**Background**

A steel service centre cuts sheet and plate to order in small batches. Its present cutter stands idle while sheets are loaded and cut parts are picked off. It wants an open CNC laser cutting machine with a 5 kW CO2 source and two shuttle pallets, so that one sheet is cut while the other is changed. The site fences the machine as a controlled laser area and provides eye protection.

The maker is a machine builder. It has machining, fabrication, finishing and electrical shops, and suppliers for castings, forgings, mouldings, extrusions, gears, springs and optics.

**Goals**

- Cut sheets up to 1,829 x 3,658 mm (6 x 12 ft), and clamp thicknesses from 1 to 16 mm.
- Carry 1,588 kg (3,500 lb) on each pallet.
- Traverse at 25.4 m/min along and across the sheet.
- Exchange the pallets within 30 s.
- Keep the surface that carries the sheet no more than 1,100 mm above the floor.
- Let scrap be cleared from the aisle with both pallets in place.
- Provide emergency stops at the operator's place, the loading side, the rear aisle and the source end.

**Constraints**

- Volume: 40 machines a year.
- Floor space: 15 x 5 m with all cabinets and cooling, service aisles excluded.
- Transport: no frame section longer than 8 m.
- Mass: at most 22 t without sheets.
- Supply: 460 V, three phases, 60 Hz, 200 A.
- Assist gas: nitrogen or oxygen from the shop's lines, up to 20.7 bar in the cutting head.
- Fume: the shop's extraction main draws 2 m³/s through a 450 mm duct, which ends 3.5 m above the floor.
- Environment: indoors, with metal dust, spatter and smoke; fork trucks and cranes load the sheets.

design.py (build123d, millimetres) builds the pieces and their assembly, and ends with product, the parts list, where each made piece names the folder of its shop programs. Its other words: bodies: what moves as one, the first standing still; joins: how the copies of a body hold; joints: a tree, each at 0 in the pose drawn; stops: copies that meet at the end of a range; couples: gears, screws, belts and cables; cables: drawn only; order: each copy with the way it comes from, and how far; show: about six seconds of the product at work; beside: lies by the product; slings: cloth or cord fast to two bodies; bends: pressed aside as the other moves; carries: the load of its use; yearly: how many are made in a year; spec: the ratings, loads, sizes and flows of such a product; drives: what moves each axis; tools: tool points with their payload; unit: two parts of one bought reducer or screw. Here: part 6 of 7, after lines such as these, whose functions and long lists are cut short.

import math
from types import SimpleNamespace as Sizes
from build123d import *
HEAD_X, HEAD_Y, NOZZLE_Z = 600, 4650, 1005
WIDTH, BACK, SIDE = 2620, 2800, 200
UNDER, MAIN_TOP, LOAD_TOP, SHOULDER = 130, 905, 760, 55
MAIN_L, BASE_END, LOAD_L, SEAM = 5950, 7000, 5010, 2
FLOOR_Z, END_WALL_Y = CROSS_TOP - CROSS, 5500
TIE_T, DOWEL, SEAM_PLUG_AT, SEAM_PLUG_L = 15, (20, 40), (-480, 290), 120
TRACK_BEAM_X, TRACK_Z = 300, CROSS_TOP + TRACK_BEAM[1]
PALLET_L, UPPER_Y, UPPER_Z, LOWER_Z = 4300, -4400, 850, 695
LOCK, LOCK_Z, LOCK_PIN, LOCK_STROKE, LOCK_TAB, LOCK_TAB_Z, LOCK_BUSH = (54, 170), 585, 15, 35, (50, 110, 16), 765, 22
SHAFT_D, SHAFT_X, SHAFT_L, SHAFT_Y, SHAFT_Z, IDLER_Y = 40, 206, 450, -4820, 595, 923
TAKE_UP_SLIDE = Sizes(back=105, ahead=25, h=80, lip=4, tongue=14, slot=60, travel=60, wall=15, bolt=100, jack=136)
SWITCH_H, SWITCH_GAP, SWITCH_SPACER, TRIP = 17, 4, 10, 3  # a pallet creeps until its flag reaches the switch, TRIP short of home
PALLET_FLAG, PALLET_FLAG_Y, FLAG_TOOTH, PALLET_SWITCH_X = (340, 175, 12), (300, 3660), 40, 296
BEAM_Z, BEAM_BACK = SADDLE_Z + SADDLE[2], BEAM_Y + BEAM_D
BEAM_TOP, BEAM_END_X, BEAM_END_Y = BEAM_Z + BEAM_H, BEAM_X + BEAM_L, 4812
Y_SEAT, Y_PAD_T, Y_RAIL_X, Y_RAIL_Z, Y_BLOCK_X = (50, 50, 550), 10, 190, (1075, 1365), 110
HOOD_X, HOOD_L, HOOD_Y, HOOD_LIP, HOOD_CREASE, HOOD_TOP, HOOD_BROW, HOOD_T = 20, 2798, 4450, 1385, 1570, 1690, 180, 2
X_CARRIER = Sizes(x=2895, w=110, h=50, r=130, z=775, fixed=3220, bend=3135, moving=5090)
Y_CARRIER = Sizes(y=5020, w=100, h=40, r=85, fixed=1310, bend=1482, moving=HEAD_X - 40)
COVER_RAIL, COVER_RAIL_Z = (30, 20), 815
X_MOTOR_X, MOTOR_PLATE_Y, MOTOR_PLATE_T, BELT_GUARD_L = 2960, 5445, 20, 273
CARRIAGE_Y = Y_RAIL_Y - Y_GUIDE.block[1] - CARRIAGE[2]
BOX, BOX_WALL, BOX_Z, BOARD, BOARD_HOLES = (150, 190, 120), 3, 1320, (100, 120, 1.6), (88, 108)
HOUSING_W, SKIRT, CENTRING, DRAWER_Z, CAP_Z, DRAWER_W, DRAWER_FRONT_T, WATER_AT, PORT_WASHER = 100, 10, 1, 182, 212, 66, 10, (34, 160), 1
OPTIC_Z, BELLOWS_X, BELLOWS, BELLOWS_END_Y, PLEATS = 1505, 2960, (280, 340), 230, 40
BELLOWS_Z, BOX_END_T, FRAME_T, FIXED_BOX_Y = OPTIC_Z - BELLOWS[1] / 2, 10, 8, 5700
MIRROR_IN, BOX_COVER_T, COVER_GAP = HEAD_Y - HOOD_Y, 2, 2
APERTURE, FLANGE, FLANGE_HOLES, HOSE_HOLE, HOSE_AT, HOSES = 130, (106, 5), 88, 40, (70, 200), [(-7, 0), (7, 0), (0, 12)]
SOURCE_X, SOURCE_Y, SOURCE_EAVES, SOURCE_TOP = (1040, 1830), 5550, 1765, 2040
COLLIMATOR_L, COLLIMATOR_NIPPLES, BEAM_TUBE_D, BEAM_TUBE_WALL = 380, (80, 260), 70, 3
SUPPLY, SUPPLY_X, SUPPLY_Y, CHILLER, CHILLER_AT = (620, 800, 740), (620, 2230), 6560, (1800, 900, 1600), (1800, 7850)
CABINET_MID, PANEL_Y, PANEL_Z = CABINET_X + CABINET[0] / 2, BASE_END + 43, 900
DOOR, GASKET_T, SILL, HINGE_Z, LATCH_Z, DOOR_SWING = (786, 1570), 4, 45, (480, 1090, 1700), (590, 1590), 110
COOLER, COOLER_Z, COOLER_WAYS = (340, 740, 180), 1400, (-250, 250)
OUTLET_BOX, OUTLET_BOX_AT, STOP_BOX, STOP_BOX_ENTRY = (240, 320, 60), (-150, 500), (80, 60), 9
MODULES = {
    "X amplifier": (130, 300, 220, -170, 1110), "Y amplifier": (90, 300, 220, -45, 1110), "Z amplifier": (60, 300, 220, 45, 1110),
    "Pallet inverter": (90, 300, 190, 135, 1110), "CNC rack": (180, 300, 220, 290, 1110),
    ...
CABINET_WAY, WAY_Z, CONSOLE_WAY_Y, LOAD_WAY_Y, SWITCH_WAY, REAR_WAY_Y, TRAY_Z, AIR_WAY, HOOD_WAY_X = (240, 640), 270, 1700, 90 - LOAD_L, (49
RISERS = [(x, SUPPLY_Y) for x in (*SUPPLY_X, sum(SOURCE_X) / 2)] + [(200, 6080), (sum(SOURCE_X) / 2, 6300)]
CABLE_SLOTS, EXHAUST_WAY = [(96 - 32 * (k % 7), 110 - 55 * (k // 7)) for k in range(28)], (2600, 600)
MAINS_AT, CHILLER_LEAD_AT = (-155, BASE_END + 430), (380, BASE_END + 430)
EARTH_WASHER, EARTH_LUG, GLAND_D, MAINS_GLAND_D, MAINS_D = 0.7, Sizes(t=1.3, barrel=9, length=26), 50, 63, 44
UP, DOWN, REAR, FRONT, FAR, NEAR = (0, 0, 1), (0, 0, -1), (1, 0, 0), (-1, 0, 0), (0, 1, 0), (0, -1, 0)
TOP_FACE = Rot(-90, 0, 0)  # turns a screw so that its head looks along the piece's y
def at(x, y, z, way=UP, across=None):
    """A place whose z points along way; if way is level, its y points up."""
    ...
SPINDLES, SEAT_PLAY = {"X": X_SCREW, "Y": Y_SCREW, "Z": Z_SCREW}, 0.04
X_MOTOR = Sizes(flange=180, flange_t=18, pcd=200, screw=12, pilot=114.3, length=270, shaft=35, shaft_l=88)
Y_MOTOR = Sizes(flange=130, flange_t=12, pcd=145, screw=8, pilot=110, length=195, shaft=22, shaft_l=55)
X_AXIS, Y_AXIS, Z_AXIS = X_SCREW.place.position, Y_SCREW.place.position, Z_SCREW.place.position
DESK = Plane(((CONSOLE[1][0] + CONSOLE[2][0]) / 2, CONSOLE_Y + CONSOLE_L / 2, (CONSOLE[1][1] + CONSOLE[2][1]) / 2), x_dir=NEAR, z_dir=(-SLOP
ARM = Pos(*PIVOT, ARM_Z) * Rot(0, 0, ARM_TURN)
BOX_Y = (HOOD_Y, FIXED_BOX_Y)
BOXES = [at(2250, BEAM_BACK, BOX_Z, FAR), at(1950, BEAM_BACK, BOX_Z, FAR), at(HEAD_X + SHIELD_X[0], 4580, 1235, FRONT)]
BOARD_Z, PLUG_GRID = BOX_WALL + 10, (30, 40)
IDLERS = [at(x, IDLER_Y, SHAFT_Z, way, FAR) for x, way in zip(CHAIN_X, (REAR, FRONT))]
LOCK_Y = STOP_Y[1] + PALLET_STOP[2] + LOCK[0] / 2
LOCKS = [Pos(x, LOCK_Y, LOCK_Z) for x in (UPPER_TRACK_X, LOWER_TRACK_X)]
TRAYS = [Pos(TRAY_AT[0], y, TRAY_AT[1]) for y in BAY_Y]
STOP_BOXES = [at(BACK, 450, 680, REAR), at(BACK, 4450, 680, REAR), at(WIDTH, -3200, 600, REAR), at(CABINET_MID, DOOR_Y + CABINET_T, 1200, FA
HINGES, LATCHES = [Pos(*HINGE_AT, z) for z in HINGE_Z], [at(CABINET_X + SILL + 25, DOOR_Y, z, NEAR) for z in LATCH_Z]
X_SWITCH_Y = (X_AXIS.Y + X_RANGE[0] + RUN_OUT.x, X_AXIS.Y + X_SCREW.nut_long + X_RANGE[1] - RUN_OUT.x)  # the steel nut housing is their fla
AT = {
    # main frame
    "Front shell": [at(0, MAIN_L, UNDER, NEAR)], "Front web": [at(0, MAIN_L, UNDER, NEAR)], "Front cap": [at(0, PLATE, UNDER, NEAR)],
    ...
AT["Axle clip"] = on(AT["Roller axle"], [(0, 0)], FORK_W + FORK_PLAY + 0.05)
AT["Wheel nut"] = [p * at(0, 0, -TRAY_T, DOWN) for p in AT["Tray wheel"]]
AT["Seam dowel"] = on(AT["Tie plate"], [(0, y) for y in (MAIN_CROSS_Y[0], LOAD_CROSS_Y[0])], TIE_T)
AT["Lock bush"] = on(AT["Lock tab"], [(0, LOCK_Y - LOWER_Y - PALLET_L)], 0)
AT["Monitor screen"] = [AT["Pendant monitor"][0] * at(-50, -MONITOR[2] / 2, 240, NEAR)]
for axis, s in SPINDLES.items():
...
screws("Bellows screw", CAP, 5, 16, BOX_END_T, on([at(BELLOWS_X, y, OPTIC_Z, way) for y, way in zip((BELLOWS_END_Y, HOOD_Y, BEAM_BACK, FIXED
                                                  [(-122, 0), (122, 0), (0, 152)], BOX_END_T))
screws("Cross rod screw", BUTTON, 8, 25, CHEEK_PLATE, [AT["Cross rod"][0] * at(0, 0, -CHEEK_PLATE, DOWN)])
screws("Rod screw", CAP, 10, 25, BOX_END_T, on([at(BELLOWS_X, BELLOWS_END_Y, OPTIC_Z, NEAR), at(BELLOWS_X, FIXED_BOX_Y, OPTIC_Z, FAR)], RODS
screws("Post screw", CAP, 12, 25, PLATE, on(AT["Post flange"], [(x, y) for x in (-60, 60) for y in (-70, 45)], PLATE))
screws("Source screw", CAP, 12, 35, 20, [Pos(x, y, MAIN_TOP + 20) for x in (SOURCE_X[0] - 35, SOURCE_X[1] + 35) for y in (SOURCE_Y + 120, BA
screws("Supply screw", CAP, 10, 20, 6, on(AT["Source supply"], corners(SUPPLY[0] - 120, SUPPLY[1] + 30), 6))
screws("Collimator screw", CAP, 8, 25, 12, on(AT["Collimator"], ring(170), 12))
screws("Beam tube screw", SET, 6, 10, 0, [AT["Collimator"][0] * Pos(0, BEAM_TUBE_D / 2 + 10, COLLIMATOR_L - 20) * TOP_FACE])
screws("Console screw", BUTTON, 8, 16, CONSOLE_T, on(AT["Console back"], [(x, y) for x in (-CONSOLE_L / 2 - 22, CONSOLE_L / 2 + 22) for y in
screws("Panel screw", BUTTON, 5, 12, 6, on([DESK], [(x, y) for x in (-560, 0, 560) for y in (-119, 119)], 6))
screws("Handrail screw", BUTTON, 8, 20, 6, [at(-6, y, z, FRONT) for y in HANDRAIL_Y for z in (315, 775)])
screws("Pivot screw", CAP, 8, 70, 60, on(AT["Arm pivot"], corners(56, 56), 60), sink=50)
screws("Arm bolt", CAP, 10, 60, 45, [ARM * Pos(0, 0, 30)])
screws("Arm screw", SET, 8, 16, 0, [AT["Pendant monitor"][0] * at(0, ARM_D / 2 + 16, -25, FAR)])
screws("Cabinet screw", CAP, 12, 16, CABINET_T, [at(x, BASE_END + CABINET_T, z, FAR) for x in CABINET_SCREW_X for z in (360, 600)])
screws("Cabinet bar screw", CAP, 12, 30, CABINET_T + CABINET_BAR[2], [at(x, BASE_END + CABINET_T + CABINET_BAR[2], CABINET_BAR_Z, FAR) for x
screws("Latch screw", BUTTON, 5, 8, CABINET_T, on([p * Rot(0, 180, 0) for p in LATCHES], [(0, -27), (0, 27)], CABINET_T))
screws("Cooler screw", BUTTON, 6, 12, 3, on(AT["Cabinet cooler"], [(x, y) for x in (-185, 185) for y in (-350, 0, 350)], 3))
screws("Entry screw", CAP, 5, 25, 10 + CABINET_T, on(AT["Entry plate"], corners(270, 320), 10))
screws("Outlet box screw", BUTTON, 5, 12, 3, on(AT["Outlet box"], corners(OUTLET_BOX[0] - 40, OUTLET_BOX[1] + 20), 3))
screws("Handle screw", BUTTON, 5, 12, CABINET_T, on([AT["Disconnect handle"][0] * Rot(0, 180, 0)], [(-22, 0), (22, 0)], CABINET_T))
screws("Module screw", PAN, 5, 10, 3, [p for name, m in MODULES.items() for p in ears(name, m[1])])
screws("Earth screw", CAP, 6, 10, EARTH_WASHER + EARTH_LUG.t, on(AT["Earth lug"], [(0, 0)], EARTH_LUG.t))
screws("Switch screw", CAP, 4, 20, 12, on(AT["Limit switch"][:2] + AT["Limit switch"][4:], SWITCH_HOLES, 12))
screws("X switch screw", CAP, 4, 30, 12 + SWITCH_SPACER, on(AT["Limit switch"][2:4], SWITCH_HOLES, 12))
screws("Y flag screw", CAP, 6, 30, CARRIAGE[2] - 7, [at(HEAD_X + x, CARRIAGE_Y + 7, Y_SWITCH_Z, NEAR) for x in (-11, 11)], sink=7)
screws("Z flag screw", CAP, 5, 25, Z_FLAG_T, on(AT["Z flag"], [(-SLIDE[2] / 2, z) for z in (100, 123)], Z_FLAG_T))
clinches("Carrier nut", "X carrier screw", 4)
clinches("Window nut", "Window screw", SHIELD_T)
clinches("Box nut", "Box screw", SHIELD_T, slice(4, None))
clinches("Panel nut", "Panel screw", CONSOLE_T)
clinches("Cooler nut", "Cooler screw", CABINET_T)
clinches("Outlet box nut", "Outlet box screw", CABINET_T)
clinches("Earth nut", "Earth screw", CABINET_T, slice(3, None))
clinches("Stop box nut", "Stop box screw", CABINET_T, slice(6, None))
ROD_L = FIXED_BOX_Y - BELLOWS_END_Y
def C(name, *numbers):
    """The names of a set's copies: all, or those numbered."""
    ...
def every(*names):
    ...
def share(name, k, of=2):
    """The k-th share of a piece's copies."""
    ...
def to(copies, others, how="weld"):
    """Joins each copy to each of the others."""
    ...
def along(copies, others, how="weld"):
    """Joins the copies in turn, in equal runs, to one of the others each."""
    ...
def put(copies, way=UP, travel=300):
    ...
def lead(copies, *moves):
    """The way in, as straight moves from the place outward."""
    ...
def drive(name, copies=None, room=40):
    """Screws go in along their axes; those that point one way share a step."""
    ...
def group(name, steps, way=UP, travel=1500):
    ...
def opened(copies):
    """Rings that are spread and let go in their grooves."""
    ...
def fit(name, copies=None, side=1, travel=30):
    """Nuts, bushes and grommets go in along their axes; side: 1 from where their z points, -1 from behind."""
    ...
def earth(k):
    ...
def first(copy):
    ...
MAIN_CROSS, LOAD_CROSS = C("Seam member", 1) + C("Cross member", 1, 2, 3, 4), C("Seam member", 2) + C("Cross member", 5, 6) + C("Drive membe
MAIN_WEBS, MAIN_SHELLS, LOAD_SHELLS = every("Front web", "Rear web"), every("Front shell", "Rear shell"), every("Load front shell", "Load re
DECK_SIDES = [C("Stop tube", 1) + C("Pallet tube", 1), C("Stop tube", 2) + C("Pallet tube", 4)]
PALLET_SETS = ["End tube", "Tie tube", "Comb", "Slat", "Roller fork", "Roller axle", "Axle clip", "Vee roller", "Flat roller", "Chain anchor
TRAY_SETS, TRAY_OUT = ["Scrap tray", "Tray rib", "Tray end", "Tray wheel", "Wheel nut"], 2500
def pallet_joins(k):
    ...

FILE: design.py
def pallet_steps(k):
    caps, forks = (C("Tube cap")[8:] if k else C("Tube cap")[:8] + C("Skirt cap")), share("Roller fork", k)
    straddle = [] if k else put(C("Pallet tube", 2), FRONT) + put(C("Pallet tube", 3), REAR) + put(C("Skirt tube"), DOWN)
    lug = put(C("Lower lug"), DOWN) + put(C("Lug foot"), DOWN) if k else put(C("Upper lug"), FRONT) + put(C("Pallet flag"), DOWN)
    return (first(DECK_SIDES[k][0]) + put(share("End tube", k) + share("Tie tube", k), REAR) + put(DECK_SIDES[k][1:], REAR) + put(share("Comb", k)) + straddle
            + put(caps[::2], NEAR) + put(caps[1::2], FAR) + put(forks, DOWN) + lug + put(share("Lock tab", k), FAR) + put(share("Lock bush", k), UP, 40)
            + put(share("Vee roller", k) + share("Flat roller", k), DOWN)
            + put(share("Roller axle", k), FRONT, 80) + opened(share("Axle clip", k)) + put(share("Chain anchor", k), NEAR) + drive(("Upper anchor screw", "Lower anchor screw")[k]) + put(share("Slat", k))
            + put(share("Stop bar", k)) + drive("Stop bar screw", share("Stop bar screw", k)) + put(C(("Raw plate", "Cut sheet")[k]))
            + put(share("Sheet clamp", k)) + drive("Clamp screw", share("Clamp screw", k)))


def take_up_steps(k):
    """The outer clamp plate goes into the closed beam by the opening beyond its slot."""
    s, out = TAKE_UP_SLIDE, Plane(IDLERS[k]).z_dir
    clamp = put(C("Take-up clamp", 2), UP, 500) if k else lead(C("Take-up clamp", 1), (0, s.travel + s.back + s.ahead + 2.5, 0), out * 35, (0, 0, 500))
    aside = first(f"Take-up bolt-{k + 1}") + [step for nut in share("Take-up nut", k)[::-1] for step in put([nut], FAR, s.bolt + 10)] + put(share("Take-up slide", k), FAR, s.bolt)
    return (clamp + [{"group": f"take-up {k + 1}", "steps": aside}] + lead([f"@take-up {k + 1}"], out * 20, (0, 0, 500))
            + put(share("Idler hub", k) + share("Idler", k), UP, 500) + drive("Idler screw", share("Idler screw", k)))


def tray_steps(k):
    ribs, ends, wheels, nuts = (share(name, k, len(TRAYS)) for name in TRAY_SETS[1:])
    return group(f"scrap tray {k + 1}", first(f"Scrap tray-{k + 1}") + put(ribs) + put(ends[:1], FRONT) + put(ends[1:], REAR) + fit("Tray wheel", wheels) + fit("Wheel nut", nuts), REAR, TRAY_OUT)


def spindle_steps(a, extra=()):
    """A ball screw is fitted with its housings and bearings on the bench."""
    s = SPINDLES[a]
    way, length = Plane(s.place).z_dir, s.faces[1] - s.faces[0] + 2 * s.stub + s.end_l
    steps = [{"put": every(f"{a} ball screw", f"{a} ball nut")}] + put(C(f"{a} nut housing"), way, length) + drive(f"{a} nut screw")
    for k, out in ((1, -way), (2, way)):
        for names in (["buffer"], ["bearing housing"], ["bearing", "bearing ring"], ["locknut"]):
            steps += put([f"{a} {name}-{k}" for name in names], out, s.stub + s.end_l + 60)
    return steps + drive(f"{a} bearing screw") + list(extra)


SPINDLE_FIXED = ["bearing housing", "buffer", "bearing", "housing screw", "bearing screw", "rail", "rail screw", "motor", "motor screw"]
SPINDLE_TURNS, SPINDLE_RIDES = ["ball screw", "bearing ring", "locknut"], ["ball nut", "nut housing", "nut screw", "drive screw", "block", "block screw"]


def of_axis(axis, names):
    return every(*[f"{axis} {name}" for name in names])


def boxed(k):
    return C("Junction box", k) + C("Box lid", k) + [c for name in ("Box screw", "Board screw", "Lid screw") for c in share(name, k - 1, 3)]


def box_steps(k, inside, way):
    return (put(C("Junction box", k), way) + drive("Box screw", share("Box screw", k - 1, 3)) + put(C(inside), way) + drive("Board screw", share("Board screw", k - 1, 3))
            + put(C("Box lid", k), way) + drive("Lid screw", share("Lid screw", k - 1, 3)))


def optics(k):
    return C("Mirror block", k) + C("Mirror", k) + C("Mirror spacer", k) + share("Mirror screw", k - 1, 3)


def mirror_steps(k, way):
    aside = first(f"Mirror block-{k}") + put(C("Mirror", k), Plane(AT["Mirror"][k - 1]).z_dir, 100) + drive("Mirror screw", share("Mirror screw", k - 1, 3))
    return put(C("Mirror spacer", k)) + group(f"mirror {k}", aside, way, 400)


BODIES = {
    "frame": C("Front shell"),
    "gantry": of_axis("X", SPINDLE_RIDES) + of_axis("Y", SPINDLE_FIXED) + boxed(1) + boxed(2) + optics(1) + C("Mirror box end") + C("Mirror box cover", 1) + C("Mirror box side", 1)
    + share("Mirror box screw", 0) + share("Table mirror bolt", 0) + C("Bellows screw")[3:9] + C("Bellows frame", 2, 3) + C("Limit switch", 5, 6) + C("Switch screw", 5, 6, 7, 8)
    + C("Earth washer", 3) + C("Earth lug", 3) + C("Earth screw", 3) + every("Gantry grommet", "Rod bush", "Cross rod", "Cross rod screw", "X carrier end", "X carrier end screw")
    + C("Box seal", 1, 2) + C("Port seal", 1) + C("Bellows flange", 1) + share("Flange screw", 0, 4) + every("Mirror table", "Table plug", "X nut spacer", "Y pad", "Curtain track")
    + every("Gantry channel", "Gantry back", "Gantry rib", "Gantry end", "Gantry motor end", "Saddle", "Apron", "Y seat", "Gusset", "Hanger", "X carrier arm", "Y carrier", "Y carrier screw",
            "Hood", "Front cheek", "Rear cheek", "Name plate", "Cheek screw", "Hood screw", "Switch board", "Terminal block", "Gas valve", "Gas valve screw",
            "Short curtain bellows", "Long curtain bellows", "Y beam bellows"),
    "carriage": of_axis("Y", SPINDLE_RIDES) + of_axis("Z", SPINDLE_FIXED) + boxed(3) + optics(3) + C("Limit switch", 7) + C("Switch screw", 9, 10)
    + C("Bellows flange", 2, 3) + C("Flange screw")[4:12] + every("Y nut spacer", "Shield frame", "Shield stile")
    + every("Carriage plate", "Y carrier arm", "Carrier arm screw", "Z riser", "Z motor bracket", "Z bracket screw", "Z belt", "Shield", "Shield screw", "Window", "Window screw",
            "Window nut", "Box nut", "Y flag", "Y flag screw", "Y carrier end", "Y carrier end screw", "Height sensor board", "Carriage mirror bolt", "Z beam bellows"),
    "head": of_axis("Z", SPINDLE_RIDES) + every("Z slide", "Head bracket", "Bracket screw", "Collision mount", "Mount screw", "Lens housing", "Lens", "Lens ring", "Head seal", "Head cone",
                                                "Cone screw", "Focus tube", "Focus seal", "Focus locknut", "Ceramic seal", "Ceramic", "Union nut", "Nozzle", "Gas fitting", "Z flag", "Z flag screw")
    + every("Housing cap", "Cap screw", "Lens drawer", "Drawer seal", "Drawer front", "Front screw", "Drawer screw", "Cone washer", "Centring screw", "Port washer", "Hose fitting", "Purge fitting") + C("Bellows flange", 4) + share("Flange screw", 3, 4),
    "X spindle": of_axis("X", SPINDLE_TURNS + ["pulley", "pulley screw"]), "X motor shaft": of_axis("X", ["rotor", "pinion", "pinion screw"]),
    "Y spindle": of_axis("Y", SPINDLE_TURNS + ["rotor", "coupling"]) + C("Coupling screw"),
    "Z spindle": of_axis("Z", SPINDLE_TURNS + ["pulley", "pulley screw"]), "Z motor shaft": of_axis("Z", ["rotor", "pinion", "pinion screw"]),
    "upper pallet": [c for name in PALLET_SETS for c in share(name, 0)] + C("Stop tube", 1) + C("Pallet tube", 1, 2, 3) + C("Tube cap")[:8] + every("Skirt tube", "Skirt cap", "Upper lug", "Upper anchor screw", "Pallet flag", "Raw plate"),
    "lower pallet": [c for name in PALLET_SETS for c in share(name, 1)] + DECK_SIDES[1] + C("Tube cap")[8:] + every("Lower lug", "Lug foot", "Lower anchor screw", "Cut sheet"),
    "pallet shaft": every("Drive shaft", "Shaft key", "Sprocket", "Sprocket pin", "Flange bearing insert", "Insert screw", "Gear motor output", "Output screw"),
    "outer idler": C("Idler", 1), "inner idler": C("Idler", 2), "upper lock pin": C("Lock pin", 1), "lower lock pin": C("Lock pin", 2),
    **{f"tray {k + 1}": [c for name in TRAY_SETS for c in share(name, k, len(TRAYS))] for k in range(len(TRAYS))},
    "door": every("Cabinet door", "Door stiffener", "Door gasket", "Door leaf", "Door latch", "Latch screw", "Disconnect handle", "Handle screw", "Earth nut", "Stop box nut") + C("Stop box", 4) + C("Stop box screw", 7, 8) + C("Stop button", 6) + C("Earth washer", 4) + C("Earth lug", 4) + C("Earth screw", 4),
    "cam 1": C("Latch cam", 1), "cam 2": C("Latch cam", 2),
}

JOINS = (
    # MIG fillet welds; main frame and gantry are stress-relieved before their seats are milled, and each weldment is painted as one
    to(every("Front rib", "Front web", "Front cap", "Pocket liner"), C("Front shell")) + to(every("Rear rib", "Rear web", "Rear cap", "X pad", "X motor plate", "Cover rail"), C("Rear shell"))
    + to(MAIN_CROSS + C("End wall"), MAIN_WEBS) + to(MAIN_CROSS + C("Tray stop"), C("Floor plate")) + to(every("Deck plate", "Base wall"), MAIN_SHELLS)
    + to(every("Base wall", "Base end", "Pedestal"), C("Base shell")) + along(C("Foot"), MAIN_WEBS + C("Load web")) + along(C("X seat"), MAIN_SHELLS) + along(C("Way end"), MAIN_SHELLS)
    + along(C("Ridge cap"), MAIN_CROSS[1:]) + to(C("Seam baffle"), MAIN_CROSS[:1]) + to(C("Idler post"), MAIN_CROSS[:2]) + along(C("Rail post"), LOAD_CROSS) + along(C("Tray end"), C("Scrap tray"))
    + along(C("Tray rib"), C("Scrap tray")) + to(every("End wall", "Base wall"), C("Deck plate"))
    + along(C("Main chain rail"), every("Front web", "Idler post")) + to(C("Load chain rail", 1, 2), C("Load web", 1)) + to(C("Load chain rail", 3, 4), C("Rail post"))
    + to(C("Main track beam"), MAIN_CROSS) + to(C("Load track beam"), LOAD_CROSS) + along(C("Pallet stop"), every("Load track beam", "Main track beam"))
    + to(C("Main track", 1, 3), C("Main track beam", 1)) + to(C("Main track", 2, 4), C("Main track beam", 2))
    + to(C("Load track", 1, 3), C("Load track beam", 1)) + to(C("Load track", 2, 4), C("Load track beam", 2))
    + along(C("Load rib"), LOAD_SHELLS) + along(C("Load web"), LOAD_SHELLS) + along(C("Load cap"), LOAD_SHELLS) + along(C("Seam cap"), LOAD_SHELLS) + to(LOAD_CROSS, C("Load web"))
    + to(every("Bearing cheek", "Motor cheek"), C("Drive base")) + to(C("Belt guard end"), C("Belt guard")) + to(C("Guard end"), C("Screw guard", 1))
    + to(every("Pedestal", "Rod plate", "Mirror box back"), C("Pedestal table")) + along(C("Mirror box side"), C("Mirror box cover"))
    + to(every("Post flange", "Post"), C("Post strut")) + to(every("Post", "Bellows end plate"), C("Take-up box"))
    + pallet_joins(0) + pallet_joins(1) + along(C("Pallet tube", 2, 3), DECK_SIDES[0]) + along(C("Skirt tube"), C("Pallet tube", 2, 3)) + along(C("Skirt cap"), C("Skirt tube"))
    + along(C("Tube cap"), DECK_SIDES[0] + C("Pallet tube", 2, 3) + DECK_SIDES[1]) + to(every("Upper lug", "Pallet flag"), C("Skirt tube", 1)) + to(C("Lower lug"), C("Stop tube", 2) + C("Lug foot"))
    + to(every("Gantry back", "Gantry rib", "Gantry end", "Gantry motor end", "Saddle", "Y seat", "Y pad", "Curtain track"), C("Gantry channel")) + along(C("Apron"), C("Saddle"))
    + to(C("Curtain track"), every("Gantry end", "Gantry motor end")) + to(every("Shield frame", "Shield stile"), C("Shield")) + to(C("Shield stile"), C("Shield frame"))
    + along(C("Lock tab"), C("Skirt cap", 2) + C("Tube cap", 10)) + to(every("Door stiffener", "Door leaf"), C("Cabinet door"))
    + to(C("Gusset"), every("Gantry motor end", "Hanger")) + to(every("Gusset", "Gantry motor end", "Rear cheek") + C("Mirror box end"), C("Mirror table")) + to(C("X carrier arm"), C("Hanger"))
    + to(every("Console back", "Console side"), C("Console shell")) + to(C("Handrail arm"), C("Handrail")) + along(C("Handrail arm"), C("Handrail foot"))
    + along(C("Handrail brace"), C("Handrail foot")) + along(C("Handrail brace"), C("Handrail arm")) + to(every("Cabinet floor", "Cabinet roof", "Cabinet sill", "Cabinet bar", "Mounting panel", "Frame leaf"), C("Cabinet shell"))
    + to(C("Sprocket pin"), C("Drive shaft"), "press")  # the pins are 12.5 across when free
    + to(every("Window nut", "Box nut"), C("Shield"), "press") + to(C("Carrier nut"), C("Carrier tray", 1), "press") + to(C("Panel nut"), C("Console shell"), "press")
    + to(every("Cooler nut", "Outlet box nut"), C("Cabinet shell"), "press") + to(every("Earth nut", "Stop box nut"), C("Cabinet door"), "press") + to(C("Handrail plug"), C("Handrail"), "press")
    + along(every("Table plug", "Pedestal plug"), every("Mirror table", "Pedestal table"), "press")  # rubber, a little larger than its hole when free
    + along(C("Axle clip"), C("Roller axle"), "press")
    + along(C("Lock bush"), C("Lock tab"), "press") + along(C("Seam dowel", 1, 3, 2, 4), C("Seam member"), "press")  # n6 and m6 in reamed holes
    + along(C("Rod bush"), C("Mirror box end"), "glue") + along(C("Box seal"), every("Mirror table", "Pedestal table"), "glue") + along(C("Port seal"), C("Mirror box side"), "glue")
    + to(C("Door gasket"), C("Cabinet door"), "glue") + to(C("Slot lip"), C("Screw cover"), "glue") + to(C("Name plate"), C("Hood"), "glue") + to(C("Panel screen"), C("Operator panel"), "glue")
    + along(C("Bellows frame"), every("X beam bellows", "Source beam bellows"), "glue") + along(C("Bellows flange"), every("Y beam bellows", "Z beam bellows"), "glue")
    + [join for a in SPINDLES for join in along(C(f"{a} buffer"), C(f"{a} bearing housing"), "glue")]
    + along(C("Front way bellows"), C("Way end", 1, 3), "glue") + along(C("Front way bellows"), C("Apron", 1, 3), "glue")

    + along(C("Rear way bellows"), C("Way end", 2, 4), "glue") + along(C("Rear way bellows"), C("Apron", 2, 4), "glue")
    + to(C("Short curtain bellows"), every("Gantry end", "Carriage plate"), "glue") + to(C("Long curtain bellows"), every("Gantry motor end", "Carriage plate"), "glue"))


def beam_steps(shell, ribs, web, caps, inward):
    return first(shell) + put(ribs, inward) + put([web], inward, 450) + [step for cap, way in caps for step in put([cap], way)]


ORDER = (
    # main frame
    first("Front shell-1") + put(every("Front rib", "Pocket liner"), REAR) + put(C("Front web"), REAR) + put(C("Front cap"), NEAR) + put(MAIN_CROSS, REAR)
    + group("rear beam", beam_steps("Rear shell-1", C("Rear rib"), "Rear web-1", [("Rear cap-1", NEAR)], FRONT), REAR)
    + put(C("Floor plate"), DOWN) + put(C("End wall"), UP, 900) + put(C("Deck plate")) + put(C("Base wall"), FAR) + put(C("Base shell"), FAR) + put(C("Base end"), FAR)
    + put(C("Foot", 1, 2, 3, 4), DOWN) + put(C("Main track beam"), UP, 600) + put(C("Main track") + C("Pallet stop", 3, 4) + C("Idler post"), UP, 900)
    + put(C("Tray stop"), DOWN) + put(every("Ridge cap", "Seam baffle") + C("Main chain rail", 1, 3), UP, 600) + put(C("Main chain rail", 2, 4), UP, 600)
    + put(every("X seat", "Way end", "X pad", "X motor plate", "Pedestal")) + put(C("Cover rail"), REAR) + put(C("Pedestal table")) + put(every("Rod plate", "Mirror box back"))
    + put(C("Levelling mount", 1, 2, 3, 4), DOWN, 100) + fit("Seam grommet", side=-1)
    # load frame
    + group("load frame", beam_steps("Load front shell-1", share("Load rib", 0), "Load web-1", [("Load cap-1", NEAR), ("Seam cap-1", FAR)], REAR) + put(LOAD_CROSS, REAR)
            + group("load rear beam", beam_steps("Load rear shell-1", share("Load rib", 1), "Load web-2", [("Load cap-2", NEAR), ("Seam cap-2", FAR)], FRONT), REAR)
            + put(C("Foot", 5, 6, 7, 8), DOWN) + put(C("Load track beam"), UP, 600) + put(C("Load track") + C("Pallet stop", 1, 2), UP, 600)
            + put(C("Rail post")) + put(C("Load chain rail", 1, 3), UP, 600) + put(C("Load chain rail", 2, 4), UP, 600) + put(C("Levelling mount", 5, 6, 7, 8), DOWN, 100), NEAR, 500)
    + [step for name in ("Web grommet", "Switch grommet", "Wall grommet", "Deck grommet") for step in fit(name, side=-1)]
    + put(C("Tie plate"), UP, 600) + drive("Tie screw") + put(C("Seam dowel"), UP, 600) + put(C("Seam plug"), REAR, 300) + drive("Seam plug screw")
    + put(C("Damper"), FRONT, 400) + drive("Damper screw", room=400) + [step for k in range(len(TRAYS)) for step in tray_steps(k)]
    # pallet drive and pallets
    + take_up_steps(0) + take_up_steps(1)
    + group("pallet drive", first("Drive base-1") + put(every("Bearing cheek", "Motor cheek"), NEAR, 500) + put(every("Flange bearing", "Flange bearing insert"), UP, 400) + drive("Flange bearing screw")
            + put(C("Sprocket"), UP, 400) + put(C("Drive shaft"), REAR, 500) + put(every("Sprocket pin", "Shaft key")) + drive("Insert screw")
            + put(every("Gear motor", "Gear motor output"), REAR) + drive("Gear motor screw") + drive("Output screw"), NEAR, 500)
    + drive("Drive base screw") + put(every("Lock cylinder", "Lock pin"), UP, 500) + drive("Lock screw")
    + put(C("Pallet buffer", 1, 2, 3, 4), FAR, 25) + put(C("Pallet buffer", 5, 6, 7, 8), NEAR, 25) + put(C("Switch spacer"))
    + put(C("Limit switch", 1, 2, 3, 4), UP, 500) + drive("Switch screw", C("Switch screw", 1, 2, 3, 4)) + drive("X switch screw")
    + group("lower pallet", pallet_steps(1), UP, 600) + group("upper pallet", pallet_steps(0), UP, 600) + [{"put": [chain], "in_place": "threaded"} for chain in C("Chain")]
    + put(C("End cover"), NEAR, 500) + drive("End cover screw")
    # X axis
    + put(C("X rail")) + drive("X rail screw") + put(C("X block", 1, 3), FAR, 700) + put(C("X block", 2, 4), FAR, 300)
    + group("X screw", spindle_steps("X", put(C("X pulley"), FAR, 100) + drive("X pulley screw"))) + drive("X housing screw")
    + put(C("X pinion")) + put(every("X motor", "X rotor"), FAR) + drive("X motor screw") + fit("X motor nut") + drive("X pinion screw") + [{"put": C("X belt"), "in_place": "threaded"}]
    + group("screw guard", first("Screw guard-1") + put(C("Guard end"), NEAR)) + put(C("Screw guard", 2)) + drive("Guard screw")
    + group("belt guard", first("Belt guard-1") + put(C("Belt guard end"), REAR), REAR, 400) + drive("Belt guard screw")
    + group("carrier tray", first("Carrier tray-1") + fit("Carrier nut"), REAR, 300) + put(C("Carrier tray", 2), REAR) + drive("Tray screw")
    # gantry
    + group("gantry", first("Gantry channel-1") + put(C("Gantry rib"), FAR) + put(C("Gantry back"), FAR) + put(every("Y seat", "Y pad"), NEAR) + put(C("Gantry end"), FRONT) + put(C("Gantry motor end"), REAR)
            + put(C("Saddle"), DOWN) + put(C("Apron", 1, 3), NEAR) + put(C("Apron", 2, 4), FAR) + put(C("Curtain track"), NEAR) + put(C("Gusset"), REAR) + put(C("Mirror table")) + put(C("Hanger"), REAR, 400)
            + put(C("X carrier arm"), REAR) + put(C("Rear cheek")) + put(C("Mirror box end")), UP, 900)
    + drive("X block screw") + lead(C("X nut spacer"), (0, -200, 0), (300, 0, 0)) + drive("X drive screw")
    + group("screw cover", first("Screw cover-1") + put(C("Screw cover", 2), FAR) + put(C("Slot lip")), REAR, 300) + drive("Cover screw")
    + put(C("X carrier"), REAR) + drive("X carrier screw") + put(C("X carrier end"), REAR) + drive("X carrier end screw")
    + put(C("Y rail"), NEAR) + drive("Y rail screw")
    + [step for ks, x in (((2, 4), Y_BLOCK_X), ((1, 3), -Y_BLOCK_X)) for step in lead(C("Y block", *ks), (125 - HEAD_X - x, 0, 0), (0, -300, 0))]
    + put(C("Limit switch", 5, 6), NEAR) + drive("Switch screw", C("Switch screw", 5, 6, 7, 8)) + fit("Gantry grommet", side=-1)
    + group("Y screw", spindle_steps("Y", put(C("Y coupling"), REAR, 100) + drive("Coupling screw", C("Coupling screw", 1))), NEAR, 400) + drive("Y housing screw")
    + put(every("Y motor", "Y rotor"), REAR, 600) + drive("Y motor screw") + drive("Coupling screw", C("Coupling screw", 2))
    + put(C("Y carrier")) + drive("Y carrier screw")
    # carriage, Z slide and head
    + group("carriage plate", first("Carriage plate-1") + put(C("Y flag"), FAR) + drive("Y flag screw"), NEAR, 300) + drive("Y block screw")
    + lead(C("Y nut spacer"), (-240, 0, 0), (0, -300, 0)) + drive("Y drive screw")
    + put(C("Y carrier arm")) + drive("Carrier arm screw") + put(C("Y carrier end"), FAR, 100) + drive("Y carrier end screw")
    + put(C("Z riser"), NEAR) + put(C("Z rail"), NEAR) + drive("Z rail screw") + put(C("Limit switch", 7), NEAR) + drive("Switch screw", C("Switch screw", 9, 10))
    + put(C("Z block", 1, 3), UP, 500) + put(C("Z block", 2, 4), UP, 400)
    + group("Z screw", spindle_steps("Z", put(C("Z pulley"), UP, 100) + drive("Z pulley screw")), NEAR, 300) + drive("Z housing screw")
    + group("Z motor", first("Z motor bracket-1") + put(every("Z motor", "Z rotor"), DOWN, 100) + drive("Z motor screw") + put(C("Z pinion"), UP, 100) + drive("Z pinion screw"), NEAR, 300)
    + drive("Z bracket screw") + [{"put": C("Z belt"), "in_place": "threaded"}]
    + group("Z slide", first("Z slide-1") + put(C("Head bracket"), NEAR) + drive("Bracket screw") + put(C("Z flag"), FRONT) + drive("Z flag screw")
            + put(C("Port washer", 4), FRONT, 60) + put(C("Purge fitting"), FRONT, 60), NEAR, 300)
    + drive("Z block screw") + drive("Z drive screw")
    + group("cutting head", first("Lens housing-1") + put(C("Housing cap"), UP, 60) + drive("Cap screw") + put(C("Collision mount"), UP, 60)
            + group("lens drawer", first("Lens drawer-1") + put(C("Head seal", 2), UP, 60) + put(C("Lens"), UP, 60) + put(C("Lens ring"), UP, 60) + put(C("Drawer seal"), DOWN, 60)
                    + put(C("Drawer front"), NEAR, 60) + drive("Front screw"), NEAR, HOUSING_W + 20) + drive("Drawer screw")
            + put(C("Head seal", 1), DOWN, 60) + put(C("Head cone"), DOWN, 60) + put(C("Cone washer"), DOWN, 80) + drive("Cone screw") + drive("Centring screw")
            + group("focus tube", first("Focus tube-1") + put(C("Focus locknut"), UP, 60) + opened(C("Focus seal")) + put(C("Ceramic seal"), DOWN, 60) + put(C("Ceramic"), DOWN, 60)
                    + put(C("Union nut"), DOWN, 60) + put(C("Nozzle"), DOWN, 60), DOWN, 60)
            + fit("Port washer", C("Port washer", 1, 2, 3)) + fit("Gas fitting") + fit("Hose fitting"), NEAR, 300) + drive("Mount screw")
    # source and beam path
    + put(C("Laser source")) + drive("Source screw") + put(C("Source supply")) + drive("Supply screw") + put(C("Chiller"), FAR)
    + group("collimator", first("Collimator-1") + put(C("Beam tube"), REAR, 100) + drive("Beam tube screw")) + drive("Collimator screw")
    + mirror_steps(1, UP) + mirror_steps(2, UP) + drive("Table mirror bolt") + mirror_steps(3, UP) + drive("Carriage mirror bolt")
    + fit("Rod bush", side=-1) + put(C("Bellows frame", 2, 3, 4), UP, 500) + drive("Bellows screw", C("Bellows screw")[3:]) + put(every("X beam bellows", "Source beam bellows"), UP, 500) + put(C("Bellows rod"), NEAR, ROD_L + 100)
    + group("bellows post", first("Take-up box-1") + put(C("Bellows end plate"), FAR) + put(C("Post"), DOWN) + put(C("Post strut"), DOWN) + put(C("Post flange"), FRONT)
            + put(C("Bellows frame", 1), FAR) + drive("Bellows screw", C("Bellows screw")[:3]), NEAR, 500)
    + drive("Post screw") + drive("Rod screw") + put(C("Take-up lid"), NEAR) + drive("Take-up lid screw") + put(every("Box seal", "Table plug", "Pedestal plug"), UP, 400)
    + [step for k in (1, 2) for step in group(f"mirror box {k}", first(f"Mirror box cover-{k}") + put(C("Mirror box side", k), FRONT) + put(C("Port seal", k), FRONT), UP, 400)] + drive("Mirror box screw")
    + put(every("Front way bellows", "Rear way bellows"), UP, 22) + lead(every("Short curtain bellows", "Long curtain bellows"), (0, 0, 12), (0, -60, 0), (0, 0, 700))
    + fit("Bellows flange") + put(every("Y beam bellows", "Z beam bellows"), NEAR) + drive("Flange screw")
    + put(C("Cross rod"), FRONT, HOOD_L + 100)
    # covers and electrics
    + group("shield", first("Shield-1") + lead(C("Window nut"), (0, 30, 0), (0, 0, 500)) + lead(C("Box nut"), (30, 0, 0), (0, 0, 500))
            + put(C("Shield frame", 1), DOWN) + put(C("Shield frame", 2)) + put(C("Shield stile"), FAR), NEAR, 400)
    + drive("Shield screw") + put(C("Window"), NEAR) + drive("Window screw")
    + box_steps(1, "Terminal block", FAR) + box_steps(2, "Switch board", FAR) + box_steps(3, "Height sensor board", FRONT)
    + put(C("Gas valve"), FAR) + drive("Gas valve screw") + earth(3) + put(C("Gas regulator"), REAR) + drive("Regulator screw")
    + put(C("Front cheek"), FRONT) + drive("Cheek screw") + drive("Cross rod screw") + put(C("Hood"), UP, 400) + drive("Hood screw") + put(C("Name plate"), NEAR)
    + put(C("Fume duct"), REAR, 100) + drive("Duct screw")
    + group("console", first("Console shell-1") + fit("Panel nut") + put(C("Console side", 1), NEAR) + put(C("Console side", 2), FAR) + put(C("Console back"), REAR), FRONT, 600) + drive("Console screw")
    + fit("Console grommet", side=-1)
    + put(every("Operator panel", "Panel screen"), Plane(DESK).z_dir) + drive("Panel screw") + put(C("Stop button", 1), Plane(DESK).z_dir, 100)
    + group("handrail", first("Handrail-1") + put(C("Handrail arm"), REAR) + put(C("Handrail foot"), REAR) + put(C("Handrail brace"), DOWN), FRONT, 700) + drive("Handrail screw") + fit("Handrail plug")
    + put(every("Button box", "Stop station", "Access plate"), FRONT) + drive("Button box screw") + drive("Stop station screw") + drive("Access screw") + put(C("Stop button", 2) + C("Cord gland"), FRONT, 100)
    + fit("Stop box", C("Stop box", 1, 2, 3)) + drive("Stop box screw", C("Stop box screw", 1, 2, 3, 4, 5, 6)) + fit("Stop button", C("Stop button", 3, 4, 5), travel=60)
    + put(C("Arm pivot")) + drive("Pivot screw") + put(C("Pendant arm"), Plane(ARM).x_dir, 150) + drive("Arm bolt") + put(every("Pendant monitor", "Monitor screen"), UP, 100) + drive("Arm screw")
    + group("cabinet", first("Cabinet shell-1") + fit("Cooler nut") + fit("Outlet box nut") + put(C("Cabinet bar"), UP, 1100) + put(C("Mounting panel"), UP, 1100) + put(C("Cabinet floor"), DOWN) + put(C("Cabinet roof")) + put(C("Cabinet sill"), FAR)
            + put(C("Frame leaf"), REAR), FAR, 700)
    + drive("Cabinet screw") + drive("Cabinet bar screw") + put(C("Entry plate"), FAR, 700) + drive("Entry screw") + put(C("Outlet box"), NEAR) + drive("Outlet box screw")
    + put(every(*MODULES), FAR, 700) + drive("Module screw") + earth(1) + earth(2) + put(every("Cabinet gland", "Mains gland"), DOWN, 60) + put(every("Gland nut", "Mains gland nut"), UP, 60)
    + [{"group": "cabinet door", "steps": first("Cabinet door-1") + fit("Earth nut") + fit("Stop box nut") + put(C("Door stiffener"), NEAR) + put(C("Door leaf"), FAR) + put(C("Door gasket"), NEAR)
        + put(C("Disconnect handle"), FAR) + drive("Handle screw") + earth(4)
        + fit("Stop box", C("Stop box", 4)) + drive("Stop box screw", C("Stop box screw", 7, 8)) + fit("Stop button", C("Stop button", 6), travel=60)},
       {"put": ["@cabinet door"], "turn": {"at": list(HINGES[0].position), "axis": list(DOWN), "angle": 90}, "path": [[0, 0, 50], [0, 800, 0]]}]
    # with the door shut on its gasket, the latches are handed in by the cooler's openings
    + [step for k, (z, way) in enumerate(zip(LATCH_Z, COOLER_WAYS), 1) for step in lead(C("Door latch", k) + C("Latch cam", k), (0, -230, 0), (0, 0, COOLER_Z + way - z), (1000, 0, 0))]
    + drive("Latch screw") + put(C("Cabinet cooler"), REAR, 100) + drive("Cooler screw"))


def joint(name, kind, on, moves, place, axis, span=None, **more):
    return {"name": name, "type": kind, "on": on, "moves": moves, "at": list(place), "axis": list(axis), **({"range": list(span)} if span else {}), **more}


def screw_drive(axis, rated, peak, ratio, speed, **more):
    """Force at the nut from the motor's torque, at 90% efficiency."""
    newtons = 0.9 * ratio * 2000 * math.pi / SPINDLES[axis].lead
    return {"joint": axis, "by": of_axis(axis, ["motor", "rotor"]), "rated": round(rated * newtons), "peak": round(peak * newtons), "speed": speed, **more}


POWER, FEEDBACK, SIGNAL, GAS, WATER, EARTH, CORD = "#d9701c rubber", "#3f8f4a rubber", "grey rubber", "#b03028 rubber", "#2f62b5 rubber", "#9ab020 rubber", "black rubber"
HIGH_VOLTAGE, AIR = "#7a1f1a rubber", "#58a8d8 rubber"
SLOTS, LANES = (slot for slot in enumerate(CABLE_SLOTS) if slot[0] != 16), iter(range(40))  # one membrane is spare


def cable(d, finish, *way):
    """way: the corners of its run, each on the body last named; a fourth number is the radius of that corner."""
    run, body = [], "frame"
    for item in way:
        if isinstance(item, str):
            body = item
        else:
            run.append((body, Vector(*tuple(item)[:3]), (*item, 3.5 * d)[3]))
    legs = [b[1] - a[1] for a, b in zip(run, run[1:])]
    through = [(*run[0][:2], legs[0])]
    room = [leg.length * (0.85 if k in (0, len(legs) - 1) else 0.5) for k, leg in enumerate(legs)]
    for k, ((body, point, r), a, b) in enumerate(zip(run[1:], legs, legs[1:])):
        cut = min(r * math.tan(math.radians(a.get_angle(b)) / 2), *room[k:k + 2])
        for place, leg in ((point - a.normalized() * cut, a), (point + b.normalized() * cut, b)):
            if (place - through[-1][1]).length > 4:
                through.append((body, place, leg))
    through.append((*run[-1][:2], legs[-1]))
    return {"d": d, "finish": finish, "through": [[body, [round(v, 1) for v in place], [round(v, 3) for v in leg.normalized()]] for body, place, leg in through]}


def plug(place, *local, out=70):
    """The last, straight stretch to a socket that looks along the place's z."""
    return [(place * Pos(*local) * Pos(0, 0, z)).position for z in (out, 0)]


def terminal(name, pole=0, out=7320, row=-1):
    """From a unit's lower (-1) or upper (1) row of terminals to the cabinet's wiring space."""
    _, h, d, x, z = MODULES[name]
    return [(x + 14 * pole, y, z + row * (h / 2 - 17)) for y in (PANEL_Y + d, out)]


def cores(d, out, a, b):
    """Three single cores side by side; a and b: (unit, middle pole, row)."""
    ends = lambda k, name, pole, row: terminal(name, pole + k * (d + 1) / 14, out + k * (d + 1) * (a[0] == b[0]), row)
    return [cable(d, CORD, *ends(k, *a), *ends(k, *b)[::-1]) for k in (-1, 0, 1)]


def loom(d, finish, a, pole, b, other):
    out = BASE_END + 300 + 4 * d + 9 * next(LANES)
    return cable(d, finish, *terminal(a, pole, out), *terminal(b, other, out)[::-1])


def field(name, pole):
    """From a terminal through the entry plate into the base."""
    k, slot = next(SLOTS)
    (x, _, z), out = (AT["Entry plate"][0] * Pos(*slot)).position, BASE_END + 340 + 16 * (k % 7)
    return [*terminal(name, pole, out), (x, out, z), (x, BASE_END - 200, z)]


def front_way(x, z, y):
    return [(SIDE / 2 + x, MAIN_L + 250, WAY_Z + z), (SIDE / 2 + x, y, WAY_Z + z)]


def over_seam(d, finish, start, x, z, y, *rest):
    """A lead to the load frame, parted at the seam's plug."""
    far, near = ((SIDE / 2 + x, SEAM_PLUG_AT[0] + side * 90, WAY_Z + z) for side in (1, -1))
    return [cable(d, finish, *start, front_way(x, z, y)[0], far), cable(d, finish, near, front_way(x, z, y)[1], *rest)]


def lane(k):
    return X_CARRIER.x + 11.5 * (k - 3.5)


def rear_way(k, y, z=TRAY_Z + 6):
    """Across the base and along the lower tray."""
    return [(700, REAR_WAY_Y - 90 + 13 * k, z), (lane(k), REAR_WAY_Y - 90 + 13 * k, z), (lane(k), y, z)]


def x_way(k, z, inward=0):
    """Up into the X carrier, round its bend and up behind the gantry; inward: for a second layer."""
    c, x, y, r = X_CARRIER, lane(k), BEAM_BACK + 20 + 14 * k, X_CARRIER.r - inward
    low, high = (c.z + c.h / 2 + c.r + side * r for side in (-1, 1))
    return [(x, RISE_Y, low), "frame", (x, c.bend - r - 1, low, r), (x, c.bend - r - 1, high, r), "gantry", (x, c.moving - 40, high), (x, y, high), (x, y, z)]


def y_way(k, x, inward=0):
    """From behind the gantry through the hood and the Y carrier to the carriage's left; inward: for a second layer."""
    c, y, z, into, left = Y_CARRIER, Y_CARRIER.y + 14 * (k - 2.5) + 3 * inward, BEAM_TOP + 115 - 14 * k, HOOD_WAY_X + 24 * (k - 3) + inward, HEAD_X - 175 - 14 * k
    r = c.r - inward
    low, high = (BEAM_TOP + c.h / 2 + c.r + side * r for side in (-1, 1))
    return [(x, ENTRY_Y, z), (into, ENTRY_Y, z), (into, y, low), (c.bend + r + 1, y, low, r), (c.bend + r + 1, y, high, r), "carriage", (c.moving + 40, y, high), (left, y, high)]


def down_left(k, z, y, x):
    """Down past the carriage plate and across in front of the head."""
    left, high = HEAD_X - 175 - 14 * k, BEAM_TOP + Y_CARRIER.h / 2 + 2 * Y_CARRIER.r
    return [(left, CARRIAGE_Y - 60, high), (left, CARRIAGE_Y - 60, z), (left, y, z), (x, y, z)]


def to_board(k, column, row, reach=160):
    """In by an entry of junction box k, to the plug on its board."""
    x, y = PLUG_GRID[0] * column, PLUG_GRID[1] * row
    return [(BOXES[k] * Pos(*p)).position for p in ((40 * column, reach * row, 60), (40 * column, 105 * row, 60), (x, y, 60), (x, y, BOARD_Z + 9))]


def socket(axis, m, f, out=80):
    return plug(AT[f"{axis} motor"][0] * Pos(0, 0.5 * m.flange + 18, -f * m.length) * TOP_FACE, 0, 0, 0, out=out)


def nipple(k, n):
    return plug(AT["Mirror"][k], *((26, -8), (8, -26))[n], 28, out=65)


def lug(k):
    return plug(AT["Earth lug"][k - 1] * at(EARTH_LUG.length - 10, 0, EARTH_LUG.barrel / 2 + 0.3, REAR), 0, 0, 0, out=60)


def to_mirror(k, n):
    """Up through the mirror table and round to the back of its mirror."""
    x, y = BELLOWS_X + HOSE_AT[0] + HOSES[n][0], BOX_Y[k] + MIRROR_IN + HOSE_AT[1]
    return [(x, y, BELLOWS_Z - 70 - 20 * n), (x, y, BELLOWS_Z + 60), (BELLOWS_X + 115, nipple(k, n)[0].Y + 70, BELLOWS_Z + 70 + 20 * n), *nipple(k, n)]


def riser(k, z=MAIN_TOP, x=0):
    return [(RISERS[k][0] + x, RISERS[k][1], height) for height in (MAIN_TOP - 230, z)]


def switch(k, side, out=45):
    return [(AT["Limit switch"][k - 1] * Pos(side * x, 0, 6)).position for x in (20 + out, 20)]


def x_switch(k):
    """Up through the cover rail to a limit switch of X."""
    return [*[(BACK + COVER_RAIL[0] / 2, X_SWITCH_Y[k], z) for z in (X_CARRIER.z + 4, MAIN_TOP + SWITCH_SPACER + 6)], switch(3 + k, 1)[1]]


def elbow(place, out):
    return plug(place * Pos(0, 22, 19) * TOP_FACE, 0, 0, 0, out=out)


def to_stop(k, side):
    """In by a side entry of a stop box, to its button's contacts."""
    return [(STOP_BOXES[k] * Pos(side * x, 0, z)).position for x, z in ((STOP_BOX[0] / 2, STOP_BOX_ENTRY), (12, STOP_BOX_ENTRY), (4, STOP_BOX[1] - 40))]


def to_lock(k, n):
    """Through both walls of the base to a lock cylinder; n: 0 for its air, 1 for its lead."""
    x, y, z, high = LOCKS[k].position.X, END_WALL_Y - 100 + 10 * (2 * k + n), AIR_WAY[1] - 12 + 8 * (2 * k + n), LOCK_Z + 20 + 30 * n
    return [(AIR_WAY[0] - 12, MAIN_L + 150, z), (AIR_WAY[0] - 12, y, z), (x, y, z), (x, y, high), (x, LOCK_Y + LOCK[0] / 2, high)]


RISE_Y, ENTRY_Y, CHILLER_Y, MONITOR_AT = 3560, BEAM_BACK + 60, CHILLER_AT[1] - CHILLER[1] / 2, AT["Pendant monitor"][0]
PURGE_X, PURGE_Y, _ = (AT["Pedestal plug"][0] * Pos(*HOSES[2])).position
COOLED = [(AT["Collimator"][0] * Pos(0, -85, z)).position for z in COLLIMATOR_NIPPLES]
SECOND = (MODULES["Laser contactor"][0] + 10) / 14  # the second laser contactor's middle pole
GLAND, STOP_AT, REGULATOR = AT["Cord gland"][0].position, AT["Stop button"][1].position, AT["Gas regulator"][0].position

# Supply rails
#   460 V, 3 phases, 60 Hz, 160 A: mains, 4 x 95 mm2 > main disconnect (200 A fuses) > three cores of 95 mm2 > breaker bank > chiller (32 A) and cabinet cooler (6 A)
#   460 V, 96 A: breaker bank (125 A) > cores of 35 mm2 > two laser contactors in series > laser breakers > source supplies (2 x 40 A), and the source's blower and vacuum pump (16 A)
#   460 V, 25 A: breaker bank > two contactors in series > servo amplifiers and pallet inverter
#   115 V, 13 A: control transformer > its fuse block > power supply (8 A) and service socket (5 A), each on 3 x 1 mm2
#   24 V, 20 A: power supply > the terminal rail's fuses > CNC rack with panel, switches, valves and brakes (10 A, 1 mm2), and safety relay with the contactors' coils (4 A, 0.5 mm2)
#   earth: mains > terminal rail > a lug each on mounting panel, frame and door; a core of each power cable to its motor or unit, and through junction box 1 to the gantry's lug
# Drives
#   X motor, 12 A (36 A peak): X amplifier, power cable 4 x 4 mm2 and feedback cable, out through the base
#   Y motor, 5 A (15 A peak): Y amplifier, 4 x 1.5 mm2 and feedback cable, through the X carrier
#   Z motor, 1.5 A (5 A peak), brake 0.3 A: Z amplifier, 6 x 0.75 mm2 and feedback cable, through both carriers and junction box 1
#   pallet gear motor, 3 A, and its brake: pallet inverter, 7 x 1.5 mm2, along the front beams
# Inputs
#   pallet and X limit switches, button box, panel and source: CNC rack; Y limit switches and gas valve: switch board in junction box 2
#   Z limit switch, collision switch and nozzle capacitance: height sensor board in junction box 3, on through the switch board to the CNC rack
#   the lock cylinders' valves and end sensors: CNC rack, which moves no pallet until both pins are down, and cuts only with one up
#   flow and temperature of both cooling circuits: the chiller's contacts, in series, to the source's interlock, which shuts the shutter, ends the discharge and tells the CNC rack
#   six stop buttons, two channels each: safety relay, which drops both pairs of contactors, opens the source supplies' interlocks, sets the brakes and shuts the source's shutter
# The clips and ties that hold the runs are left off
CABLES = [
    # cabinet
    cable(MAINS_D, CORD, (MAINS_AT[0], MAINS_AT[1] + 700, MAINS_D / 2), (*MAINS_AT, MAINS_D / 2), *terminal("Main disconnect", 0, MAINS_AT[1])[::-1]),
    *cores(18, 7260, ("Main disconnect", 3.65, 1), ("Breaker bank", 3.65, 1)), *cores(12, 7230, ("Breaker bank", -3.3, 1), ("Laser contactor", 0, -1)),
    *cores(12, 7250, ("Laser contactor", 0, 1), ("Laser contactor", SECOND, 1)), *cores(12, 7240, ("Laser contactor", SECOND, -1), ("Laser breakers", 0, 1)),
    loom(10, CORD, "Breaker bank", 4, "Contactor", -1), loom(7, CORD, "Breaker bank", 3, "Control transformer", -4),
    loom(10, CORD, "Contactor", 1, "Contactor", 6), loom(7, CORD, "Control transformer", 4, "Power supply", -1), loom(7, SIGNAL, "Power supply", 1, "Terminal rail", -1),
    *[loom(8, CORD, "Contactor", 4 + k % 2, name, -1) for k, name in enumerate(("X amplifier", "Y amplifier", "Z amplifier", "Pallet inverter"))],
    *[loom(6, SIGNAL, "CNC rack", k - 5, name, 0) for k, name in enumerate(("X amplifier", "Y amplifier", "Z amplifier", "Pallet inverter"))],
    loom(6, SIGNAL, "Terminal rail", 0, "CNC rack", 5), loom(5, SIGNAL, "Terminal rail", 1, "Safety relay", 1), loom(5, SIGNAL, "Safety relay", -1, "Contactor", 0),
    loom(5, SIGNAL, "Safety relay", -0.5, "CNC rack", -1.5), loom(5, SIGNAL, "Safety relay", -0.2, "Laser contactor", 1.9), loom(5, SIGNAL, "Safety relay", 0.2, "Laser contactor", SECOND - 1.9),
    cable(9, CORD, *terminal("Breaker bank", -2), *plug(AT["Cabinet cooler"][0] * Pos(20, COOLER_WAYS[0]) * Rot(180, 0, 0), 0, 0, 15, out=275)),
    cable(7, CORD, *terminal("Control transformer", 2, 7300), (OUTLET_BOX_AT[0] + 60, 7300, 1000), *plug(AT["Outlet box"][0] * Rot(180, 0, 0), 0, 0, 0, out=150)),
    # earth: mounting panel, frame, door, and the gantry from junction box 1
    cable(6, EARTH, *terminal("Terminal rail", 2, PANEL_Y + 120), (363, PANEL_Y + 120, lug(1)[0].Z), (lug(1)[0].X, PANEL_Y + 120, lug(1)[0].Z), *lug(1)),

    cable(6, EARTH, *terminal("Terminal rail", 1.5, BASE_END + 475), (356, BASE_END + 475, lug(2)[0].Z), (lug(2)[0].X, BASE_END + 400, lug(2)[0].Z), *lug(2)),
    cable(6, EARTH, *terminal("Terminal rail", -2, BASE_END + 520), (440, BASE_END + 520, 950), "door", (lug(4)[0].X, lug(4)[0].Y - 50, 950), *lug(4)),
    cable(6, EARTH, "gantry", (2210, ENTRY_Y, BOX_Z + 28), (2210, ENTRY_Y, 1448), (lug(3)[0].X, ENTRY_Y, 1448), (lug(3)[0].X, lug(3)[0].Y, 1448), lug(3)[1]),
    # source, chiller and pendant
    *[cable(22, CORD, *field("Laser breakers", 3.4 * k - 1.7), *riser(k, x=-6)) for k in (0, 1)], cable(14, CORD, *field("Laser breakers", 0), *riser(4, MAIN_TOP + 40, -12)),
    *[cable(6, SIGNAL, *field("Safety relay", 0.8 * k - 0.4), *riser(k, x=14)) for k in (0, 1)], cable(10, SIGNAL, *field("CNC rack", -1), *riser(2, MAIN_TOP + 40, -8)),
    cable(7, SIGNAL, *field("Safety relay", 1), *[(x, y + 15, z) for x, y, z in riser(2, MAIN_TOP + 40, -2)]),
    *[cable(25, HIGH_VOLTAGE, (x + way * SUPPLY[0] / 2, SUPPLY_Y, 1400), (side, SUPPLY_Y, 1400)) for x, side, way in zip(SUPPLY_X, SOURCE_X, (1, -1))],
    cable(22, CORD, *terminal("Breaker bank", 2, CHILLER_LEAD_AT[1]), (*CHILLER_LEAD_AT, 1380), (*CHILLER_LEAD_AT, 150), (CHILLER_AT[0] - CHILLER[0] / 2, CHILLER_LEAD_AT[1] + 80, 150)),
    *[cable(38, WATER, (x, CHILLER_Y, 1200), (x, BASE_END, 1200)) for x in (1300, 1570)],
    cable(7, SIGNAL, *[(sum(SOURCE_X) / 2, y, 1100) for y in (CHILLER_Y, BASE_END)]),
    cable(16, CORD, *plug(MONITOR_AT * Rot(180, 0, 0), 150, 0, 0, out=90)[::-1], (RISERS[3][0], RISERS[3][1] + 30, MAIN_TOP + 150), *riser(3, MAIN_TOP + 60)[::-1], *riser(2, MAIN_TOP + 40, 9)),
    # console and load frame
    cable(12, SIGNAL, *field("CNC rack", 0), *front_way(-25, -8, CONSOLE_WAY_Y), (-110, CONSOLE_WAY_Y, WAY_Z - 8), *plug(DESK * Rot(180, 0, 0), -380, 0, 70, out=110)),
    cable(7, SIGNAL, *field("Safety relay", 0), *front_way(-25, 10, CONSOLE_WAY_Y), (-90, CONSOLE_WAY_Y, WAY_Z + 10), *plug(AT["Stop button"][0] * Rot(180, 0, 0), 0, 0, 40, out=140)),
    *over_seam(7, SIGNAL, field("Safety relay", 0.5), -8, 10, STOP_AT.Y + 200, *plug(AT["Stop button"][1] * Rot(180, 0, 0), 0, 0, 40)),
    *over_seam(7, CORD, field("CNC rack", 1), -8, -8, GLAND.Y + 150, (80, GLAND.Y, GLAND.Z), (-80, GLAND.Y, GLAND.Z), (-60, GLAND.Y + 130, 110, 90),
          *plug(AT["Button box"][0] * Pos(0, -109, 28) * Rot(90, 0, 0), 0, 0, 0, out=200)),
    *over_seam(14, POWER, field("Pallet inverter", 2), 12, -8, LOAD_WAY_Y, (600, LOAD_WAY_Y, WAY_Z - 8), (785, SHAFT_Y - 150, WAY_Z - 8), (785, SHAFT_Y - 150, 545), (785, SHAFT_Y - 55, 545)),
    *over_seam(5, SIGNAL, field("CNC rack", 1.5), 12, 10, LOAD_WAY_Y, (378, LOAD_WAY_Y, WAY_Z + 10), (378, LOAD_WAY_Y, 440), (378, UPPER_Y - 15, 440), (378, UPPER_Y - 15, TRACK_Z + 6),
          (PALLET_SWITCH_X, UPPER_Y - 15, TRACK_Z + 6), switch(1, -1)[1]),
    cable(5, SIGNAL, *field("CNC rack", 2), *front_way(28, 10, SWITCH_WAY[0]), (SIDE / 2 + 28, *SWITCH_WAY), (225, *SWITCH_WAY), (225, SWITCH_WAY[0], TRACK_Z + 6),
          (PALLET_SWITCH_X, SWITCH_WAY[0], TRACK_Z + 6), switch(2, 1)[1]),
    *[cable(6, SIGNAL, *field("CNC rack", 4.5 + k), *to_lock(k, 1)) for k in (0, 1)],
    # stop buttons on the cabinet's door and along the rear beams
    cable(7, SIGNAL, *terminal("Safety relay", -0.8, BASE_END + 535), (440, BASE_END + 535, 900), "door", (320, BASE_END + 550, 800), (CABINET_MID, BASE_END + 550, 800),
          *plug(AT["Stop button"][5] * Rot(180, 0, 0), 0, 0, 40, out=77)),
    cable(7, SIGNAL, *field("Safety relay", 0.8), *rear_way(-4, STOP_BOXES[1].position.Y + 150), (STOP_BOXES[1] * Pos(150, 0, STOP_BOX_ENTRY)).position, *to_stop(1, 1)),
    cable(7, SIGNAL, *to_stop(0, 1)[::-1], *to_stop(1, -1)),
    cable(7, SIGNAL, *to_stop(0, -1)[::-1], *[(BACK + STOP_BOX_ENTRY, y, z) for y, z in ((330, 680), (330, 600), (-50, 600))], (WIDTH + STOP_BOX_ENTRY, -50, 600), *to_stop(2, 1)),
    # X axis
    *[cable(d, finish, *field("X amplifier", 2 + 2 * k), (700, REAR_WAY_Y + 100 + 25 * k, TRAY_Z + 45), (X_MOTOR_X, REAR_WAY_Y + 100 + 25 * k, TRAY_Z + 45),
            (X_MOTOR_X, REAR_WAY_Y + 100 + 25 * k, socket("X", X_MOTOR, f, out)[0].Z), *socket("X", X_MOTOR, f, out)) for k, (d, finish, f, out) in enumerate(((9, FEEDBACK, 0.88, 80), (15, POWER, 0.6, 120)))],
    cable(5, SIGNAL, *field("CNC rack", 2.5), *rear_way(-3, X_SWITCH_Y[1]), (*x_switch(1)[0][:2], 400), *x_switch(1)),
    cable(5, SIGNAL, *field("CNC rack", 3), *rear_way(-2, RISE_Y), (lane(-2), RISE_Y, X_CARRIER.z + 4), (lane(-2), X_SWITCH_Y[0] + 80, X_CARRIER.z + 4), *x_switch(0)),
    cable(7, SIGNAL, *field("CNC rack", 3.5), *rear_way(-1, REGULATOR.Y + 60), (lane(-1), REGULATOR.Y + 60, REGULATOR.Z - 110)),
    # Y axis
    *[cable(d, finish, *field("Y amplifier", 1 + k), *rear_way(k, RISE_Y), *x_way(k, Y_AXIS.Z), (lane(k), socket("Y", Y_MOTOR, f, out)[0].Y, Y_AXIS.Z), *socket("Y", Y_MOTOR, f, out))
      for k, (d, finish, f, out) in enumerate(((8, FEEDBACK, 0.88, 65), (10, POWER, 0.6, 90)))],
    cable(10, SIGNAL, *field("CNC rack", 4), *rear_way(4, RISE_Y), *x_way(4, 1145), *to_board(1, -1, -1, 175)),
